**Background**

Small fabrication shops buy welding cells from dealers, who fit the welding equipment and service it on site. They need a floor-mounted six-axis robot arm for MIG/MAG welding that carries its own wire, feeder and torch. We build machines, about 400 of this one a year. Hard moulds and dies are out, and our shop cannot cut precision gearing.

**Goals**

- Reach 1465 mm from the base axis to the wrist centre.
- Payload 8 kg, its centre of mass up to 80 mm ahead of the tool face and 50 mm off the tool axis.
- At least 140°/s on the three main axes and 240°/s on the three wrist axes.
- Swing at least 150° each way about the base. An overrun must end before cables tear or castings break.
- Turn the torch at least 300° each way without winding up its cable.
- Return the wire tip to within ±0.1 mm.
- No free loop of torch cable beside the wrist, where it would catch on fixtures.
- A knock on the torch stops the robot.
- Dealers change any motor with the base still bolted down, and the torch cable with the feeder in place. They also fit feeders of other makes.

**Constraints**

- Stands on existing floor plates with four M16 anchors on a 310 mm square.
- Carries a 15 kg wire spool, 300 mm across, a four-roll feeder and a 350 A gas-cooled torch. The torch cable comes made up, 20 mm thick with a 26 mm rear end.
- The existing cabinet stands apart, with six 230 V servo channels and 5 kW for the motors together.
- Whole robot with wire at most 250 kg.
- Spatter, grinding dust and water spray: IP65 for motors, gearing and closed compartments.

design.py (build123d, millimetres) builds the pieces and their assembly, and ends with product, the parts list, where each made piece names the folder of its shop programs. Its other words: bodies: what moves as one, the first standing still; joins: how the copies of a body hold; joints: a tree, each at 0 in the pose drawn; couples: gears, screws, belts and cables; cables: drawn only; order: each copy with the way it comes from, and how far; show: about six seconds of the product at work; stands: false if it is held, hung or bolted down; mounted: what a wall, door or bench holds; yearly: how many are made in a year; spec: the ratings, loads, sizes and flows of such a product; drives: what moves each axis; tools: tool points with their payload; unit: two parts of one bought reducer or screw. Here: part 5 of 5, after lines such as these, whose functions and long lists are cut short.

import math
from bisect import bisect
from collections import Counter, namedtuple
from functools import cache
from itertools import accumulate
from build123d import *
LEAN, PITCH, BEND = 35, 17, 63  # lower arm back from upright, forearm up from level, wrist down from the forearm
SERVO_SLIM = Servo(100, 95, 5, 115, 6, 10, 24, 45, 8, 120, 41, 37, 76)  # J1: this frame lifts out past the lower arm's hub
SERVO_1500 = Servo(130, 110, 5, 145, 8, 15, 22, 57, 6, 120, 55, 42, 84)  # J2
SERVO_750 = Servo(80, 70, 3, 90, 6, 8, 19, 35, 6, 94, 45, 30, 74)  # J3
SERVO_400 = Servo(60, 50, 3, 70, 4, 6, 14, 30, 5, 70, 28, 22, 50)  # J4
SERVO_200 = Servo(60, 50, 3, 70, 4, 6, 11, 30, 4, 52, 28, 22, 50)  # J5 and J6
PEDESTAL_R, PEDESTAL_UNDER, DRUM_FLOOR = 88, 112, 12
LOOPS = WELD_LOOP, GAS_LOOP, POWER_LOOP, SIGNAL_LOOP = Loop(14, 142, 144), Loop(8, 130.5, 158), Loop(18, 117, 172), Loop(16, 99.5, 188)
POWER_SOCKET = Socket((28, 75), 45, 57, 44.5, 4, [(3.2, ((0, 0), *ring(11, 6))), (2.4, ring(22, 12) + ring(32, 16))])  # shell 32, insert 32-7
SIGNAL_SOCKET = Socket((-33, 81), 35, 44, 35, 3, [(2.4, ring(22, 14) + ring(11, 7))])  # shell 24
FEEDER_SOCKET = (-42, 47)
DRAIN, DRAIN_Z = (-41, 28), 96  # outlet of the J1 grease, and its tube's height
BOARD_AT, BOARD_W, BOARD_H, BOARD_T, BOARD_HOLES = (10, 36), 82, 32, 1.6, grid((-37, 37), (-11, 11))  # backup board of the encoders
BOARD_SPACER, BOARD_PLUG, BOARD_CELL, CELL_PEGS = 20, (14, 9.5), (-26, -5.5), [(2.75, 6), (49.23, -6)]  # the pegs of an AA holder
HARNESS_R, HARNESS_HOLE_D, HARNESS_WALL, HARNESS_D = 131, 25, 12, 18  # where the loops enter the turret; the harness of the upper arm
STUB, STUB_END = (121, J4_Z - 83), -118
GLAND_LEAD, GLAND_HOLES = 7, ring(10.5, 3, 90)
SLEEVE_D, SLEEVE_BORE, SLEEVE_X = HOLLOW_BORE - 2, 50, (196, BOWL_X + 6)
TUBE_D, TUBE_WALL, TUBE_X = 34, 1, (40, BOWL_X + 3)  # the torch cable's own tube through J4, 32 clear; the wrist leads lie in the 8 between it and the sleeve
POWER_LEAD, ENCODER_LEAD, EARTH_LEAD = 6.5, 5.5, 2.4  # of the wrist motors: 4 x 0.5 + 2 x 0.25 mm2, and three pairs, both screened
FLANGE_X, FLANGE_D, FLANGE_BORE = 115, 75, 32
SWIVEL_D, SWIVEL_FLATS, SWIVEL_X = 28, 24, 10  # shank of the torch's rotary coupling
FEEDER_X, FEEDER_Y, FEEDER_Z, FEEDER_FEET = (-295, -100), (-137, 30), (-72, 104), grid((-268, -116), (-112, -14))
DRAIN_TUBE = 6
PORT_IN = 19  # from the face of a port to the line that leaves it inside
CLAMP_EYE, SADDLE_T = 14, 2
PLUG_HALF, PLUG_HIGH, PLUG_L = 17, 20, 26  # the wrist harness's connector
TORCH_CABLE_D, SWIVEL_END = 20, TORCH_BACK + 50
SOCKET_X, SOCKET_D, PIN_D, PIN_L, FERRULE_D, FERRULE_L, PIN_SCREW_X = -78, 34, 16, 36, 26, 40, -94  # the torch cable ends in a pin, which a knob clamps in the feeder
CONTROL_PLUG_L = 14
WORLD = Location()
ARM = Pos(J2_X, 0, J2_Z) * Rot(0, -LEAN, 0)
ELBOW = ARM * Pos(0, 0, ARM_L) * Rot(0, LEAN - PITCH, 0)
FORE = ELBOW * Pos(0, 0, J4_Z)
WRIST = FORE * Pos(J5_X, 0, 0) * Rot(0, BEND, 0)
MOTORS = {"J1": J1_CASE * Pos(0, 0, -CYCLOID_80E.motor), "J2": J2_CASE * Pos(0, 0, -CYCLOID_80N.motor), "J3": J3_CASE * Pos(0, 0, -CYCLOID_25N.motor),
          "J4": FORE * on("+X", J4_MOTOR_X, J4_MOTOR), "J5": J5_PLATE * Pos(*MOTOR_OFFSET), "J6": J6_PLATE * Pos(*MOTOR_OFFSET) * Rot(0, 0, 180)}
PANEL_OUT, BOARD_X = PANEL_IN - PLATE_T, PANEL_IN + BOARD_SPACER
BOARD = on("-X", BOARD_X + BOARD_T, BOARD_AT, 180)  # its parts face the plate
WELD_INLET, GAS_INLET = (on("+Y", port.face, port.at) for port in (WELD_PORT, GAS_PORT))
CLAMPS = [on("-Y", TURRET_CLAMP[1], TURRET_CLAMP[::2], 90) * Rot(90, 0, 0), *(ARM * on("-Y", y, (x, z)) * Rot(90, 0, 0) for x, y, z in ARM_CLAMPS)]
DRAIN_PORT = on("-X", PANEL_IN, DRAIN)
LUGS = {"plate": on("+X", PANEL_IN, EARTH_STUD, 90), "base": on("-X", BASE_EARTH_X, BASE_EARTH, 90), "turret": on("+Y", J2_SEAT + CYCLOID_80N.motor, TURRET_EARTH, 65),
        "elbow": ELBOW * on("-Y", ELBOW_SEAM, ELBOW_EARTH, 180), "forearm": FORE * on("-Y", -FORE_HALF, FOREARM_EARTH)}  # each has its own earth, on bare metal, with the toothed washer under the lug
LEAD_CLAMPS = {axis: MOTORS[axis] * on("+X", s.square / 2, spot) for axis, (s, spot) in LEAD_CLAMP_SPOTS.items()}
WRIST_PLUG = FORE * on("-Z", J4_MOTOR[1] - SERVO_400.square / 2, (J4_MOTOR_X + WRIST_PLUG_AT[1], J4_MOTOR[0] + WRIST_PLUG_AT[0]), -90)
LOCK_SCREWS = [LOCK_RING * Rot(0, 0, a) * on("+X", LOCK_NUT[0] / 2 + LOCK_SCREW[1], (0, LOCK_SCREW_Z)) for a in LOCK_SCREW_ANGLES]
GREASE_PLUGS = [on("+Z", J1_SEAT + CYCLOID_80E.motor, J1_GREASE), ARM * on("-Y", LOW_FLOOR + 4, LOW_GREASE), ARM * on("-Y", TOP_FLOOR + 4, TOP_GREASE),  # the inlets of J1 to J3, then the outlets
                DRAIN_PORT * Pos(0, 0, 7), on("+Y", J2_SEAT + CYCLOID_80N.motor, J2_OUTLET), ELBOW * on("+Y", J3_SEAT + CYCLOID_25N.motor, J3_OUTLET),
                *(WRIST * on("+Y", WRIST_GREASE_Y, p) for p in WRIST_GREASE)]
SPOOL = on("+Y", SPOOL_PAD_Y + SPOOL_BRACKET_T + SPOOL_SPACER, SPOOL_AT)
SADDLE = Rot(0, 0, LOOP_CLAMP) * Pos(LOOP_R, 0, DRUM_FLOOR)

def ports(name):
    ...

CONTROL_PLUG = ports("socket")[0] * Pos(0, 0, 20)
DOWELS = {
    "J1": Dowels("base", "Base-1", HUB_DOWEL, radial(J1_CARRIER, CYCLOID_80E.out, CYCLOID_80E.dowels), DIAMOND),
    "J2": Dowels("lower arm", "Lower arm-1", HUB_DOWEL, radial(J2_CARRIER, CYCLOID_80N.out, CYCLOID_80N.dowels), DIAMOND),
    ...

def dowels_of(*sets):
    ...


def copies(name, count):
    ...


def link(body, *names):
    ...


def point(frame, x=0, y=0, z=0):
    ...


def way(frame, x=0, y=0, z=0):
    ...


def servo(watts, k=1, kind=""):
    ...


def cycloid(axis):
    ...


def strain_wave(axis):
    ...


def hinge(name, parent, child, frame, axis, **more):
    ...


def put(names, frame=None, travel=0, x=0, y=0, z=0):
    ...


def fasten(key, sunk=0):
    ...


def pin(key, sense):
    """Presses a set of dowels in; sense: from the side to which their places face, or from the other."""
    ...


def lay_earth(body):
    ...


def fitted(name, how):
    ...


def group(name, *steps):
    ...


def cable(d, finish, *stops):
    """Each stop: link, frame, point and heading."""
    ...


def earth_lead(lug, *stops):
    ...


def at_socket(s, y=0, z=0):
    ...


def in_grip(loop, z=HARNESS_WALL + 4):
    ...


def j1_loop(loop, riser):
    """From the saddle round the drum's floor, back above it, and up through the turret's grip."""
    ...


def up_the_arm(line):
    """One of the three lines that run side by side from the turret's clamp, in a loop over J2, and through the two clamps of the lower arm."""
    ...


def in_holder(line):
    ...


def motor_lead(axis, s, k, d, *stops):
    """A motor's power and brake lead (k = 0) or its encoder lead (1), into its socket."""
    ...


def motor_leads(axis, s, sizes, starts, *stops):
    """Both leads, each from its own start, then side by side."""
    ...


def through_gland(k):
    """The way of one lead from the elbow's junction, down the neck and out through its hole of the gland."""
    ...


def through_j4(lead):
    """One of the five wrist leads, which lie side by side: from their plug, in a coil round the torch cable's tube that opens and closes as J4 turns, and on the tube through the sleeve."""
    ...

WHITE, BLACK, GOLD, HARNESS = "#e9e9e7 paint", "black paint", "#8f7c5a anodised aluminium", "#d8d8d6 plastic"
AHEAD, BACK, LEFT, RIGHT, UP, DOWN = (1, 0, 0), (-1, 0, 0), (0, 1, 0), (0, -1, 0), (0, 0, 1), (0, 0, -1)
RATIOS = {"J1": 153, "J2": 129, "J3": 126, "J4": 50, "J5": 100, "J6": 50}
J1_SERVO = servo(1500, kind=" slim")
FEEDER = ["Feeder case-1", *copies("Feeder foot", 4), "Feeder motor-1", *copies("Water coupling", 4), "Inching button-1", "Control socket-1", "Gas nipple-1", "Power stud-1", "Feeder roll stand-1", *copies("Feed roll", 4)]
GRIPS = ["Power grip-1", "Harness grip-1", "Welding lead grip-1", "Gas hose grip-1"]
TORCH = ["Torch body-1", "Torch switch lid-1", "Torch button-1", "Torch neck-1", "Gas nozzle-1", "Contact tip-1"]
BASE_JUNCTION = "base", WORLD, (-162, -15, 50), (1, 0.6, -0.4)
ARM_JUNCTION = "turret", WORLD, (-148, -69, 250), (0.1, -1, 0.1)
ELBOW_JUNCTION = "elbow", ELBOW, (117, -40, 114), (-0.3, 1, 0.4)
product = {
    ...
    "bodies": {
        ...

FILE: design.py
        "elbow": link("elbow", "Elbow housing-1", "J3 reducer case-1", "J3 O-ring-1", *servo(750)[:3], "J3 motor O-ring-1", "Grease plug-6", "Hatch gasket-1", "Hatch-1", "Conduit fitting-1", "Cable gland-1",
                      "Line holder-1", "Rear grommet-1", "J4 reducer housing-1", "J4 motor bracket-1", *servo(400)[:3], "Wrist socket-1", "Wrist plug-1",
                      "J4 belt-1", "Elbow gasket-1", "Elbow cover-1", "Shelf bracket-1", "Feeder shelf-1", "Feeder tray-1", *FEEDER, "Control plug-1", "Torch cable guide-1", "Torch cable plug-1", "Clamp knob-1"),  # the feeder's motor turns its rolls
        "forearm": link("forearm", "Forearm-1", "J4 reducer output-1", "J4 cable sleeve-1", "J4 cable tube-1", "V-ring-1", "Cable tie-1", "J5 reducer housing-1", "J6 reducer housing-1", *copies("Motor plate", 2), *servo(200, 1)[:3], *servo(200, 2)[:3], "J5 belt-1", "J6 belt-1",
                        *copies("Forearm gasket", 2), "Left cover-1", "Right cover-1"),
        "wrist": link("wrist", "Wrist body-1", "Wrist ear-1", "J5 reducer output-1", "Pinion bearing outer ring-1", "J6 bearing outer ring-1", "Bearing retainer-1", "Lip seal-1", "Grease plug-7", "Grease plug-8",
                      "Retainer O-ring-1", "Rear seal-1", "Pinion seal-1", "Swivel fork-1", "Torch swivel-1"),
        "tool": link("tool", "Tool flange-1", "Mitre gear-2", "Gear shim-2", "J6 bearing inner ring-1", "Lock nut-1", *copies("Lock screw", 2), *copies("Dowel", 2), "Torch collar-1", "Torch holder-1", "Torch cap-1", *TORCH),
        "J1 rotor": link("J1 rotor", J1_SERVO[3], "J1 input gear-1"), "J2 rotor": link("J2 rotor", "Rotor 1500 W-1", "J2 input gear-1"), "J3 rotor": link("J3 rotor", "Rotor 750 W-1", "J3 input gear-1"),
        "J4 rotor": link("J4 rotor", "Rotor 400 W-1", "J4 motor pulley-1"), "J4 input": link("J4 input", "J4 wave generator-1", "J4 pulley-1"),
        "J5 rotor": link("J5 rotor", "Rotor 200 W-1", "Wrist pulley-1"), "J5 input": link("J5 input", "J5 wave generator-1", "Wrist pulley-3"),
        "J6 rotor": link("J6 rotor", "Rotor 200 W-2", "Wrist pulley-2"), "J6 input": link("J6 input", "J6 wave generator-1", "Wrist pulley-4"),
        "J6 pinion": link("J6 pinion", "Pinion hub-1", "J6 reducer output-1", "Pinion bearing inner ring-1", "Mitre gear-1", "Gear shim-1"),
    },
    "joins": [
        *[[name, "J1 stop-1", "glue"] for name in copies("Stop buffer", 2)], *[[name, "Lower arm-1", "glue"] for name in copies("Core plug", 2)],
        ["Harness clamp-1", J1_SERVO[1], "glue"], ["Harness clamp-2", "Stator 1500 W-1", "glue"], ["Wrist socket-1", "Stator 400 W-1", "glue"], ["Rim seal-1", "Base-1", "glue"],
        *[[name, "Turret-1", "snap"] for name in GRIPS], ["Rear grommet-1", "Elbow housing-1", "snap"], ["Line holder-1", "Conduit fitting-1", "clamp"], ["Control plug-1", "Control socket-1", "press"],
        *[[f"Clamp {half}-{k}", f"Clamp bush-{k}", "clamp"] for half in ("saddle", "cap") for k in (1, 2, 3)],
        ["Mitre gear-1", "Pinion hub-1", "glue"], ["Mitre gear-2", "Tool flange-1", "glue"],  # retaining compound, once the shims are chosen; the dowels take the torque, and the shoulders the thrust
        ["Pinion bearing inner ring-1", "Pinion hub-1", "press"], ["J6 bearing inner ring-1", "Tool flange-1", "press"], ["J4 cable tube-1", "J4 cable sleeve-1", "press"], ["V-ring-1", "J4 cable tube-1", "press"], ["Cable tie-1", "J4 cable tube-1", "tie"],
        ["Pinion seal-1", "Wrist body-1", "press"], ["Rear seal-1", "Wrist body-1", "press"],
        ["Lip seal-1", "Bearing retainer-1", "press"], ["Dowel-1", "Tool flange-1", "press"], ["Dowel-2", "Torch holder-1", "press"], ["Torch cap-1", "Torch body-1", "clamp"], ["Torch holder-1", "Torch body-1", "clamp"],
        *[[name, s.into, "press"] for key, s in DOWELS.items() for name in dowels_of(key)],
    ],
    "joints": [
        hinge("J1", "base", "turret", WORLD, UP, range=[-170, 170]),
        hinge("J2", "turret", "lower arm", ARM, LEFT, range=[LEAN - 90, LEAN + 155]),
        hinge("J3", "lower arm", "elbow", ELBOW, LEFT, range=[PITCH - LEAN - 85, PITCH - LEAN + 85]),  # as set with the feeder on, whose shelf meets the lower arm at 90 up; the bare arm goes on to 150
        hinge("J4", "elbow", "forearm", FORE, AHEAD, range=[-190, 190]),
        hinge("J5", "forearm", "wrist", WRIST, LEFT, range=[-105 - BEND, 130 - BEND]),
        hinge("J6", "wrist", "tool", WRIST, AHEAD, range=[-360, 360]),
        hinge("J1 rotor", "turret", "J1 rotor", WORLD, UP), hinge("J2 rotor", "turret", "J2 rotor", ARM, LEFT), hinge("J3 rotor", "elbow", "J3 rotor", ELBOW, LEFT),
        hinge("J4 input", "elbow", "J4 input", FORE, AHEAD), hinge("J4 rotor", "elbow", "J4 rotor", MOTORS["J4"], UP),
        hinge("J5 input", "forearm", "J5 input", WRIST, LEFT), hinge("J5 rotor", "forearm", "J5 rotor", MOTORS["J5"], UP),
        hinge("J6 pinion", "wrist", "J6 pinion", WRIST, LEFT), hinge("J6 input", "forearm", "J6 input", WRIST, LEFT), hinge("J6 rotor", "forearm", "J6 rotor", MOTORS["J6"], DOWN),
    ],
    "couples": [
        *[{"follows": f"{axis} rotor", "drive": axis, "ratio": sign * RATIOS[axis], "between": [f"{axis} input gear-1", f"{axis} reducer carrier-1"], "unit": True} for axis, sign in (("J1", -1), ("J2", 1), ("J3", -1))],
        {"follows": "J4 input", "drive": "J4", "ratio": -RATIOS["J4"], "between": ["J4 wave generator-1", "J4 reducer output-1"], "unit": True},
        {"follows": "J4 rotor", "drive": "J4 input", "between": ["J4 motor pulley-1", "J4 pulley-1"], "belt": "J4 belt-1"},
        {"follows": "J5 input", "drive": "J5", "ratio": -RATIOS["J5"], "between": ["J5 wave generator-1", "J5 reducer output-1"], "unit": True},
        {"follows": "J5 rotor", "drive": "J5 input", "between": ["Wrist pulley-1", "Wrist pulley-3"], "belt": "J5 belt-1"},
        {"follows": "J6 pinion", "drive": "J6", "ratio": 1, "between": ["Mitre gear-1", "Mitre gear-2"]},
        {"follows": "J6 input", "drive": "J6 pinion", "ratio": -RATIOS["J6"], "between": ["J6 wave generator-1", "J6 reducer output-1"], "unit": True},  # it follows the sum of J6 and J5
        {"follows": "J6 rotor", "drive": "J6 input", "between": ["Wrist pulley-2", "Wrist pulley-4"], "belt": "J6 belt-1"},
    ],
    # Rated: the motor's torque x ratio x efficiency (0.82 cycloidal, 0.67 belt and strain wave), or the reducer's rating if less; peak: the controller's limit, within both.
    "drives": [
        {"joint": "J1", "by": J1_SERVO[::3], "rated": 590, "peak": 1500, "speed": 199.5, "brake": True},
        {"joint": "J2", "by": servo(1500)[::3], "rated": 755, "peak": 1500, "speed": 159.3, "brake": True},
        {"joint": "J3", "by": servo(750)[::3], "rated": 245, "peak": 612, "speed": 199.5, "brake": True},
        {"joint": "J4", "by": servo(400)[::3], "rated": 70, "peak": 210, "speed": 392, "brake": True},
        {"joint": "J5", "by": servo(200, 1)[::3], "rated": 28, "peak": 57, "speed": 272, "brake": True},
        {"joint": "J6", "by": servo(200, 2)[::3], "rated": 17, "peak": 39, "speed": 520, "brake": True, "with": "J5"},
    ],
    "tools": [{"on": "Tool flange-1", "at": point(WRIST, FLANGE_X), "payload_kg": 8}],
    # Supply: the cabinet, which is left out, takes 400 V three-phase, 4550 W, and plugs into the two sockets of the base.
    # Its breaker and the servo channels guard the leads and motors.
    # Earth: from a 41 A pin of the power socket to the plate's stud and to the lug in the base; a core of the harness goes on to each motor and to the lugs of turret, elbow and forearm.
    # Motors: six servo channels, 230 V; J1 and J2 9 A (peak 27) on six pins of 41 A; J3 4.5 A (peak 14), J4 2.8 A (peak 8), J5 and J6 1.6 A (peak 5) on twelve of 22 A: power socket, power harness, each motor's power lead.
    # The power leads are screened, with 1.5 mm2 for J1 and J2, 0.75 for J3 and J4 and 0.5 for the wrist.
    # Brakes: 24 V 3 A from the cabinet's brake relays, on twelve more pins, a pair in each power lead; they are spring-applied, and the stop buttons and the fence gate cut the servo supply and the brakes in two channels.
    # Encoders: 5 V 1.2 A and a serial pair each: signal socket, signal harness, each motor's encoder lead. The backup board adds 3.6 V from its lithium cell, through a diode and 220 ohms, when the cabinet is off.
    # Collision switch of the torch: 24 V, normally closed, in the cabinet's stop circuit: signal socket, signal harness, feeder lead, control socket, torch cable, rotary coupling.
    # Feeder motor and gas valve: 24 V 5 A from the welding source: feeder socket, signal harness, feeder lead, control socket.
    # Welding current, 350 A at 60 % duty, and shielding gas from the welding source: the two ports of the base, welding lead and gas hose, the feeder's stud and nipple; from there both run inside the bought feeder, cable and torch
    # The leads of J5 and J6 and the forearm's earth unplug at the wrist socket in the elbow; the others run unbroken from the base. Where cables meet, the leads enter or leave a common sleeve, at a point
    "cables": [
        cable(POWER_LOOP.d, "black rubber", at_socket(POWER_SOCKET), ("base", WORLD, (-196, 23, 59), (1, -0.1, -0.4)), ("base", WORLD, (-140, 31, 37), (1, 0.4, -0.4)), *j1_loop(POWER_LOOP, ("turret", WORLD, (-120, 33, 151), (-0.6, -1, 1)))),  # power harness
        cable(12, "black rubber", at_socket(SIGNAL_SOCKET), BASE_JUNCTION),  # cores of the encoders and the collision switch
        cable(6, "black rubber", ("base", WORLD, (PANEL_OUT + 10, *FEEDER_SOCKET), AHEAD), ("base", WORLD, (BOARD_X + 12, *FEEDER_SOCKET), AHEAD), BASE_JUNCTION),  # feeder cores
        cable(3, "red rubber", *[("base", BOARD, (BOARD_PLUG[0], v, BOARD_T + 3), LEFT) for v in (BOARD_PLUG[1] - 2, BOARD_H / 2)], ("base", WORLD, (-230, -10, 73), (1, -0.4, 0.3)), BASE_JUNCTION),  # backup cores
        cable(SIGNAL_LOOP.d, "black rubber", BASE_JUNCTION, ("base", WORLD, (-119, 15, 33), (1, 0.9, -0.3)), *j1_loop(SIGNAL_LOOP, ("turret", WORLD, (-123, -6, 154), (-0.5, -0.8, 1)))),  # signal harness
        earth_lead("plate", at_socket(POWER_SOCKET, -13), ("base", WORLD, (-232, 1, 75), (0, -1, 0.4)), ("base", LUGS["plate"], (32, 3, 13), (-0.2, 0.1, -1))),
        earth_lead("base", at_socket(POWER_SOCKET, -13), ("base", WORLD, (-238, 19, 62), (0.2, -0.2, -1)), ("base", LUGS["base"], (39, -9, -1), (-0.2, 1, 0.1))),
        cable(13, "black rubber", in_grip(POWER_LOOP), ("turret", WORLD, (-134, 6, 237), (-0.4, -1, 1)), ARM_JUNCTION),  # power for the upper arm
        cable(13, "black rubber", in_grip(SIGNAL_LOOP), ("turret", WORLD, (-138, -31, 238), (-0.6, -1, 0.9)), ARM_JUNCTION),  # signals for the upper arm
        cable(HARNESS_D, HARNESS, ARM_JUNCTION, ("turret", WORLD, (-119, -153, 248), (0.8, -1, 0.3)), *up_the_arm("harness"), ("elbow", ELBOW, (49, -236, 60), (1, -0.2, 0.9)), ("elbow", ELBOW, (100, -216, 96), (0.9, 1, 0.5)),
              ("elbow", ELBOW, (STUB[0], STUB_END - 35, STUB[1]), LEFT), ("elbow", ELBOW, (STUB[0], -75, STUB[1]), LEFT), ELBOW_JUNCTION),  # harness of the upper arm, in a spatter-proof sleeve, with a loop over J2 and one over J3
        cable(WELD_LOOP.d, HARNESS, ("base", WELD_INLET, (5, 0, -PORT_IN), AHEAD), ("base", WORLD, (-163, 55, 34), (1, 0.1, -0.2)), *j1_loop(WELD_LOOP, ("turret", WORLD, (-98, 96, 150), (-0.5, -1, 0.8))),
              ("turret", WORLD, (-106, 74, 223), (0, -0.4, 1)), ("turret", WORLD, (-104, 55, 245), (0, -1, 0.6)), ("turret", WORLD, (-140, -3, 268), (-0.9, -1, -0.2)),
              ("turret", WORLD, (-162, -51, 248), (-0.1, -1, -0.2)), ("turret", WORLD, (-150, -132, 268), (0.8, -1, 0.2)), *up_the_arm("weld"), ("elbow", ELBOW, (19, -220, 73), (1, 0, 1)), ("elbow", ELBOW, (70, -195, 107), (0.8, 1, 0.4)), *in_holder("weld"),
              ("elbow", FORE, (69, -95, -76), (-1, 0.9, 0.1)), ("elbow", FORE, (-70, -84, -12), BACK)),  # welding lead, 50 mm2, from its port to the feeder's stud

        cable(GAS_LOOP.d, HARNESS, ("base", GAS_INLET, (0, 0, -5), DOWN), ("base", GAS_INLET, (0, 0, -PORT_IN), DOWN), ("base", WORLD, (-212, 31, 79), (1, -0.9, 0.5)), ("base", WORLD, (-133, 40, 56), (0.6, 1, -1)), *j1_loop(GAS_LOOP, ("turret", WORLD, (-115, 63, 151), (-0.5, -0.9, 1))),
              ("turret", WORLD, (-133, 27, 244), (-0.6, -1, 0.4)), ("turret", WORLD, (-166, -56, 236), (-0.1, -1, -0.1)), ("turret", WORLD, (-151, -141, 259), (0.6, -1, 0.2)), *up_the_arm("gas"),
              ("elbow", ELBOW, (30, -231, 72), (1, 0, 0.9)), ("elbow", ELBOW, (80, -195, 97), (0.5, 1, 0.1)), *in_holder("gas"), ("elbow", FORE, (55, -91, -87), (-1, 0.4, 0.2)), ("elbow", ports("gas")[0], (0, 0, 23), DOWN)),  # gas hose
        *motor_leads("J1", SERVO_SLIM, (8, 6), ([in_grip(POWER_LOOP), ("turret", WORLD, (-125, -1, 259), (0.4, -0.3, 1))], [in_grip(SIGNAL_LOOP), ("turret", WORLD, (-111, -4, 258), (0.6, 0.5, 1))]), ("turret", WORLD, (-75, 11, 324), (0.5, 0.2, 1)),
                     ("turret", LEAD_CLAMPS["J1"], (0, 0, CLAMP_EYE), RIGHT), ("turret", WORLD, (-115, 3, 454), (0.1, 0, 1)), ("turret", WORLD, (-72, -2, 490), (1, -0.1, -0.1))),
        *motor_leads("J2", SERVO_1500, (8, 6), ([in_grip(POWER_LOOP), ("turret", WORLD, (-104, 23, 257), (1, 0.9, 0.9))], [in_grip(SIGNAL_LOOP), ("turret", WORLD, (-103, 11, 253), (0.7, 1, 0.3))]), ("turret", WORLD, (-72, 64, 270), (0.8, 1, 0.4)),
                     ("turret", WORLD, (-17, 84, 306), (1, 0.1, 0.8)), ("turret", WORLD, (67, 65, 381), (1, 0, 1)), ("turret", LEAD_CLAMPS["J2"], (0, 0, CLAMP_EYE), RIGHT), ("turret", WORLD, (71, 263, 389), (0.1, 1, 0.2)), ("turret", WORLD, (101, 293, 423), (0.9, -0.2, 1))),
        earth_lead("turret", in_grip(POWER_LOOP), ("turret", WORLD, (-106, 23, 263), (0.9, 1, 0.7)), ("turret", WORLD, (-80, 57, 276), (0.9, 1, 0.4)), ("turret", WORLD, (-19, 69, 315), (1, -0.2, 0.8)),
                   ("turret", WORLD, (76, 55, 391), (1, -0.3, 0.9)), ("turret", LUGS["turret"], (21, 1, 3), (-1, -0.2, -0.1))),
        *motor_leads("J3", SERVO_750, (GLAND_LEAD, GLAND_LEAD), (through_gland(0), through_gland(1)), ("elbow", ELBOW, (91, 204, 9), (-0.2, 1, 0)), ("elbow", ELBOW, (56, 237, 4), (-1, -0.1, -0.1))),
        cable(GLAND_LEAD, "black rubber", *through_gland(2), ("elbow", ELBOW, (60, 110, 85), BACK), ("elbow", FORE, (-20, 10, -50), (-0.3, -1, 0.1)), ("elbow", FORE, (-25, -85, -8), (0, -1, 0.6)),
              ("elbow", CONTROL_PLUG, (0, 0, CONTROL_PLUG_L), DOWN), ("elbow", CONTROL_PLUG, (0, 0, 6), DOWN)),  # feeder lead, plugged into the feeder's control socket
        motor_lead("J4", SERVO_400, 0, 7, ELBOW_JUNCTION, ("elbow", FORE, (93, -13, -63), (-1, 0.2, 0.4)), ("elbow", FORE, (53, -30, -40), (-0.8, -0.8, 1)), ("elbow", FORE, (41, -49, 10), (0.2, 0, 1))),
        motor_lead("J4", SERVO_400, 1, 6, ELBOW_JUNCTION, ("elbow", FORE, (95, -19, -63), (-1, 0.1, 0.4)), ("elbow", FORE, (55, -42, -39), (-0.7, -0.8, 1)), ("elbow", FORE, (41, -57, 23), (0.1, 0.1, 1))),
        earth_lead("elbow", ELBOW_JUNCTION, ("elbow", FORE, (140, -22, -58), (1, -0.2, 0.5)), ("elbow", FORE, (160, -80, -30), (0.3, -1, 0.3)), ("elbow", LUGS["elbow"], (26, 0, 0), (-1, 0, 0.4))),
        cable(13, "black rubber", ELBOW_JUNCTION, ("elbow", FORE, (132, 20, -67), (1, 0.9, 0)), ("elbow", FORE, (180, 31, -68), (1, -0.3, 0)), ("elbow", FORE, (215, -12, -65), (0.1, -1, 0.1)), ("elbow", FORE, (192, -64, -40), (-1, -0.6, 1)),
              ("elbow", WRIST_PLUG, (0, 18, PLUG_HIGH - 5), DOWN)),  # wrist harness, to its socket
        motor_lead("J5", SERVO_200, 0, POWER_LEAD, *through_j4("J5 power"), ("forearm", FORE, (293, 4, 29), (0.8, 0, 1)), ("forearm", FORE, (312, 4, 49), (1, -0.1, 0.6)), ("forearm", FORE, (335, -22, 70), (0.2, -1, 0.3)), ("forearm", FORE, (350, -53, 74), (1, -1, 0)),
                   ("forearm", FORE, (386, -60, 74), (1, 0.6, 0))),
        motor_lead("J5", SERVO_200, 1, ENCODER_LEAD, *through_j4("J5 encoder"), ("forearm", FORE, (294, -4, 30), (0.8, 0, 1)), ("forearm", FORE, (310, -5, 46), (1, -0.3, 0.8)), ("forearm", FORE, (333, -28, 58), (0.5, -1, 0.2)), ("forearm", FORE, (349, -51, 60), (0.9, -1, -0.1)),
                   ("forearm", FORE, (380, -64, 59), (1, 0.3, 0))),
        motor_lead("J6", SERVO_200, 0, POWER_LEAD, *through_j4("J6 power"), ("forearm", FORE, (297, -10, 33), (0.4, 0, 1)), ("forearm", FORE, (312, -13, 47), (1, -0.3, 0.3)), ("forearm", FORE, (341, -28, 45), (1, -0.7, 0)), ("forearm", FORE, (382, -45, 39), (1, 0.1, 0)),
                   ("forearm", FORE, (411, -14, 40), (0.1, 1, 0)), ("forearm", FORE, (410, 4, 39), (-0.2, 1, 0.1)), ("forearm", FORE, (446, 65, 56), (1, -0.2, 0.1))),
        motor_lead("J6", SERVO_200, 1, ENCODER_LEAD, *through_j4("J6 encoder"), ("forearm", FORE, (294, 11, 28), (0.6, 0, 1)), ("forearm", FORE, (312, 11, 49), (1, 0, 0.8)), ("forearm", FORE, (333, -9, 81), (0.4, -1, 0.6)), ("forearm", FORE, (374, -47, 91), (1, -0.1, 0)),
                   ("forearm", FORE, (411, -14, 92), (0.1, 1, 0)), ("forearm", FORE, (410, 19, 90), (0, 1, -0.1)), ("forearm", FORE, (443, 65, 76), (1, -0.1, -0.1))),
        earth_lead("forearm", *through_j4("earth"), ("forearm", FORE, (292, 0, 33), (0.8, 0, 1)), ("forearm", FORE, (313, -1, 49), (1, -0.1, 0.6)), ("forearm", FORE, (334, -24, 64), (0.3, -1, 0.2)), ("forearm", FORE, (350, -51, 66), (1, -0.7, 0)),
                   ("forearm", FORE, (361, -66, 66), RIGHT), ("forearm", FORE, (345, -80, 65), BACK)),
        cable(TORCH_CABLE_D, HARNESS, ("elbow", FORE, (SOCKET_X + 10, 0, 0), AHEAD), ("elbow", FORE, (TUBE_X[0], 0, 0), AHEAD), ("forearm", FORE, (SLEEVE_X[1], 0, 0), AHEAD), ("forearm", FORE, (436, -29, -47), (1, -0.1, 0.1)),
              ("forearm", FORE, (578, 7, 65), (1, 0.1, 0)), ("wrist", WRIST, (SWIVEL_X, 0, 0), AHEAD), ("wrist", WRIST, (SWIVEL_X + 25, 0, 0), AHEAD)),  # torch cable, to the rotary coupling: only J4 twists it; its bow under the roof is the slack for J5
        cable(4, "black rubber", ("turret", SPOOL, (-136, 35, 39), (-1, -1, 0)), ("turret", SPOOL, (-218, -47, 39), (-1, -1, 0)), ("turret", WORLD, (-765, 420, 575), (-0.7, 0.7, -0.05)), ("lower arm", WORLD, (-1060, 565, 685), (-0.8, -0.1, 0.6)),
              ("elbow", WORLD, (-1115, 420, 880), (0.5, -0.7, 0.5)), ("elbow", WORLD, (-860, 145, 970), (0.7, -0.7, 0.1)),
              ("elbow", FORE, (FEEDER_X[0] - 20, 0, 0), AHEAD), ("elbow", FORE, (-250, 0, 0), AHEAD)),  # liner of the welding wire; its free loop is 1800 long, for ends that come 1600 apart
        cable(DRAIN_TUBE, "clear", ("base", WORLD, (-4, 0, DRAIN_Z), BACK), ("base", WORLD, (-PEDESTAL_R - 8, 0, DRAIN_Z), BACK), ("base", WORLD, (-172, -36, 70), (-1, -0.5, -1)), ("base", DRAIN_PORT, (0, 0, -30), UP),
              ("base", DRAIN_PORT, (0, 0, -6), UP)),  # tube of the J1 grease outlet
    ],
    # The output faces of J1 to J3 and J6 and the adapter's seat take liquid sealant, and the three reducers and the mitre gears grease 00 from inlet to outlet.
    # The base is bolted on while the turret lies in a turning fixture, before the robot is stood up; the anchor holes take lifting eyes.
    # The wrist leads go through the empty J4 sleeve with their plugs on, before its tube is pushed in from the back. The torch cable goes in last, pin first, through J6 and J4.
    "order": [
        group("base", put("Base-1"), pin("J1", -1), {"put": ["Harness saddle-1"], "path": [way(SADDLE, z=126), way(SADDLE, x=-8), way(SADDLE, z=70)]}, fasten("harness saddle"), *lay_earth("base"), fasten("base earth"), put("Rim seal-1", WORLD, 15, z=1), put("Drain elbow-1", WORLD, 15, z=-1),
              put(["Welding port-1", "Gas port-1"], WORLD, 35, y=1), put("J1 stop-1", WORLD, 30, z=1), fasten("J1 stop"), put("Stop buffer-1", WORLD, 10, y=-1), put("Stop buffer-2", WORLD, 10, y=1), put("Zero plate-1", WORLD, 10, x=1), fasten("zero plate")),
        group("J1 reducer", put(cycloid("J1")[:2]), fitted("J1 O-ring-1", "opened")),
        group("turret", put("Turret-1"), put(GRIPS, WORLD, 20, z=-1), put("J1 motor adapter-1", WORLD, 60, z=-1), put("Grease plug-1", WORLD, 15, z=1), put("@J1 reducer", WORLD, 60, z=-1), fasten("J1 case")),
        group("J1", put("@turret"), put("@base", WORLD, 80, z=-1), fasten("J1 output")), put("@J1"),
        group("J2 motor", put(servo(1500)), put("Motor O-ring-1", WORLD, 60, y=-1), put("Harness clamp-2", LEAD_CLAMPS["J2"], 15, z=1)), put("Grease plug-5", WORLD, 15, y=1),
        *lay_earth("turret"), fasten("turret earth"), put("@J2 motor", WORLD, 160, y=1), fasten("J2 motor"),
        group("J2 reducer", put(cycloid("J2")), fitted("J2 O-ring-1", "opened")), put("@J2 reducer", WORLD, 150, y=-1), fasten("J2 case"), fasten("J2 gear"),
        put("Shoulder bracket-1", WORLD, 30, z=1), fasten("shoulder bracket"),
        group("lower arm", put("Lower arm-1"), put(copies("Core plug", 2), ARM, 40, y=1), put(["Grease plug-2", "Grease plug-3"], ARM, 20, y=-1), pin("J2", -1), pin("J3", -1)),
        put("@lower arm", WORLD, 150, y=-1), put(copies("Hardened washer", 6), ARM, 25, y=-1), fasten("J2 output"), fasten("arm bosses"),
        group("J1 motor", put(J1_SERVO), put("J1 motor O-ring-1", WORLD, 60, z=-1), put("J1 input gear-1", WORLD, 45, z=-1), fasten("J1 gear"), put("Harness clamp-1", LEAD_CLAMPS["J1"], 15, z=1)),
        put("@J1 motor", WORLD, 470, z=1), fasten("J1 motor"),  # from above, as it is changed in service
        group("J3 reducer", put(cycloid("J3")), fitted("J3 O-ring-1", "opened")),
        group("J4 reducer", put(strain_wave("J4")), put("J4 pulley-1", FORE, 15, x=-1), fasten("J4 pulley")),
        group("J4 motor", put(servo(400)), put("J4 motor pulley-1", FORE, 30, x=1), fasten("J4 rotor pulley", 12), put("J4 motor bracket-1", FORE, 40, x=1), fasten("J4 motor"),
              put(["Wrist socket-1", "Wrist plug-1"], WRIST_PLUG, 15, z=1)),
        group("J3 motor", put(servo(750)), put("J3 motor O-ring-1", ELBOW, 40, y=-1)),
        group("elbow", put("Elbow housing-1"), put("Grease plug-6", ELBOW, 15, y=1), put("Rear grommet-1", FORE, 20, x=-1), put("@J3 motor", ELBOW, 90, y=1), fasten("J3 motor"), put("@J3 reducer", ELBOW, 70, y=-1), fasten("J3 case"), fasten("J3 gear"),
              put("Cable gland-1", ELBOW, 15, y=1), put("Conduit fitting-1", ELBOW, 20, y=-1), put("Hatch gasket-1", ELBOW, 10, y=-1), put("Hatch-1", ELBOW, 10, y=-1), fasten("hatch"),
              put("@J4 reducer", FORE, 90, x=1), fasten("J4 case"), put("@J4 motor", FORE, 90, y=-1), fitted("J4 belt-1", "threaded"), fasten("J4 bracket"), *lay_earth("elbow"), fasten("elbow earth"),
              put("Shelf bracket-1", ELBOW, 30, y=-1), fasten("shelf bracket")),
        put("@elbow", WORLD, 60, y=1), fasten("J3 output"),
        group("forearm", put("Forearm-1"), pin("J4", -1), put("J4 cable sleeve-1", FORE, 45, x=-1), fasten("sleeve")), put("@forearm", FORE, 100, x=1), fasten("J4 output"),
        put("J4 cable tube-1", FORE, 300, x=-1), put("V-ring-1", FORE, 45, x=-1), fitted("Cable tie-1", "tied"),
        put("Elbow gasket-1", ELBOW, 20, y=-1), put("Elbow cover-1", ELBOW, 30, y=-1), fasten("elbow cover"),
        put(strain_wave("J5"), FORE, 40, y=1), fasten("J5 case"), put("Wrist ear-1", WRIST, 20, y=-1), fasten("J5 output"),
        group("spindle", put("Tool flange-1"), put(["J6 bearing inner ring-1", "J6 bearing outer ring-1"], WRIST, 70, x=-1), put("Lock nut-1", WRIST, 60, x=-1),
              *[put(f"Lock screw-{k}", place, 15, z=1) for k, place in enumerate(LOCK_SCREWS, 1)], pin("gear", -1), put("Gear shim-2", WRIST, 30, x=-1), put("Mitre gear-2", WRIST, 30, x=-1), put("Dowel-1", WRIST, 12, x=1)),
        group("retainer", put("Bearing retainer-1"), put("Lip seal-1", WRIST, 12, x=1), fitted("Retainer O-ring-1", "opened")),
        group("wrist", put("Wrist body-1"), pin("ear", -1), put(["Grease plug-7", "Grease plug-8"], WRIST, 20, y=1), put("Rear seal-1", WRIST, 85, x=1), put("Pinion seal-1", WRIST, 20, y=-1),
              put("@spindle", WRIST, 90, x=1), put("@retainer", WRIST, 45, x=1), fasten("retainer")),
        put("@wrist", WRIST, 120, x=1), fasten("ear"),
        group("pinion hub", put("Pinion hub-1"), put(["Pinion bearing inner ring-1", "Pinion bearing outer ring-1"], WRIST, 25, y=1), pin("pinion", -1)),  # on the press, with the hub's back on the anvil
        group("J6 reducer", put(strain_wave("J6")), put("@pinion hub", WRIST, 15, y=1), fasten("pinion hub"), put("Gear shim-1", WRIST, 20, y=1), put("Mitre gear-1", WRIST, 20, y=1)),
        put("@J6 reducer", FORE, 65, y=-1), fasten("J6 case"),
        *[step for k, axis, side in ((1, "J5", 1), (2, "J6", -1)) for step in (
            group(f"{axis} motor", put(f"Motor plate-{k}"), put(servo(200, k), FORE, 40, y=-side), fasten(f"{axis} motor"), put(f"Wrist pulley-{k}", FORE, 20, y=side), fasten(f"{axis} rotor pulley")),
            put(f"@{axis} motor", FORE, 135, y=side), put(f"Wrist pulley-{k + 2}", FORE, 20, y=side), fasten(f"{axis} input pulley"), fitted(f"{axis} belt-1", "threaded"), fasten(f"{axis} plate"),
            put(f"Forearm gasket-{k}", FORE, 20, y=side))],
        *lay_earth("forearm"), fasten("forearm earth"), put("Left cover-1", FORE, 25, y=1), fasten("left cover"), put("Right cover-1", FORE, 25, y=-1), fasten("right cover"),
        *[step for k, clamp in enumerate(CLAMPS, 1) for step in (put(f"Clamp saddle-{k}", clamp, 20, y=1), fasten(f"saddle {k}"), put(f"Clamp bush-{k}", clamp, 40, y=1), put(f"Clamp cap-{k}", clamp, 40, y=1), fasten(f"cap {k}"))],
        group("connector plate", put("Connector plate-1"), put(["Power socket-1", "Panel socket-1", "Feeder socket-1"], WORLD, 20, x=-1), fasten("power socket"), fasten("signal socket"), put("Socket nut-1", WORLD, 15, x=1),
              put("Drain port-1", WORLD, 15, x=1), put("Drain port nut-1", WORLD, 15, x=-1), put("Grease plug-4", WORLD, 15, x=-1),
              fasten("earth stud"), *lay_earth("plate"), put("Earth nut-1", WORLD, 15, x=1), put(copies("Board spacer", 4), WORLD, 10, x=1),
              put("Backup board-1", WORLD, 25, x=1), fasten("board"), put("Door gasket-1", WORLD, 10, x=-1), put("Battery door-1", WORLD, 10, x=-1), fasten("door")),
        put("Connector gasket-1", WORLD, 10, x=-1), put("@connector plate", WORLD, 50, x=-1), fasten("connector plate"),
        put("Feeder shelf-1", FORE, 30, z=1), fasten("shelf"),
        group("feeder", put("Feeder tray-1"), put(FEEDER, FORE, 20, z=1), fasten("feeder"), put("Torch cable guide-1", FORE, 20, x=1)),
        put("@feeder", FORE, 300, x=-1), fasten("tray right"), fasten("tray left"), put("Control plug-1", CONTROL_PLUG, 15, z=1), put("Line holder-1", ELBOW, 20, y=-1),
        group("spool case", put("Spool bracket-1"), put(copies("Spool spacer", 3), WORLD, 20, y=1), put("Spool case-1", WORLD, 20, y=1), put("Spool hub-1", WORLD, 80, y=1), fasten("spool")), put("@spool case", WORLD, 30, y=1), fasten("spool bracket"),
        *[put(name, WORLD, 140, y=1) for name in ("Wire spool-1", "Spool nut-1", "Spool lid-1", "Spool nut-2")],
        put("Torch collar-1", WRIST, 15, x=1), fasten("collar"),
        group("torch", put("Torch holder-1"), put("Dowel-2", WRIST, 30, z=1), put([*TORCH, "Torch swivel-1"], WRIST, 40, z=1), put("Torch cap-1", WRIST, 30, z=1), fasten("torch cap")),
        {"put": ["Torch cable plug-1"], "path": [way(FORE, x=500), way(FORE, z=-120)]}, put("@torch", WRIST, 150, x=1), fasten("holder"),
        {"put": ["Clamp knob-1"], "path": [way(FORE, z=-16), way(FORE, x=45), way(FORE, y=150)]}, put("Swivel fork-1", WRIST, 20, x=-1), fasten("fork"),
    ],
    "show": [
        {"move": {"J1": -35, "J2": 60, "J3": 5, "J4": 25, "J5": -35, "J6": 40}, "seconds": 1.5},
        {"move": {"J1": 35, "J2": 60, "J3": 5, "J4": -25, "J5": -35, "J6": -40}, "seconds": 2.5, "steady": True},
        {"move": {"J1": 20, "J2": 45, "J3": -45, "J4": 100, "J5": -100, "J6": 330}, "seconds": 1.2},
        {"move": {"J1": 0, "J2": 0, "J3": 0, "J4": 0, "J5": 0, "J6": 0}, "seconds": 1.3},
    ],
    "stands": False,
    "mounted": ["Base-1"],
    "spec": {
        "grams": 190000 + 30000,  # the arm, and an estimate for feeder, spool and torch
        "ip": 65,  # of motors, reducers and covers
        "flows": [{"of": "grease", "bar": 0.3, "in": point(inlet, z=-11), "out": point(outlet, z=-11)} for inlet, outlet in [*zip(GREASE_PLUGS[:3], GREASE_PLUGS[3:6]), GREASE_PLUGS[6:]]],
    },
}
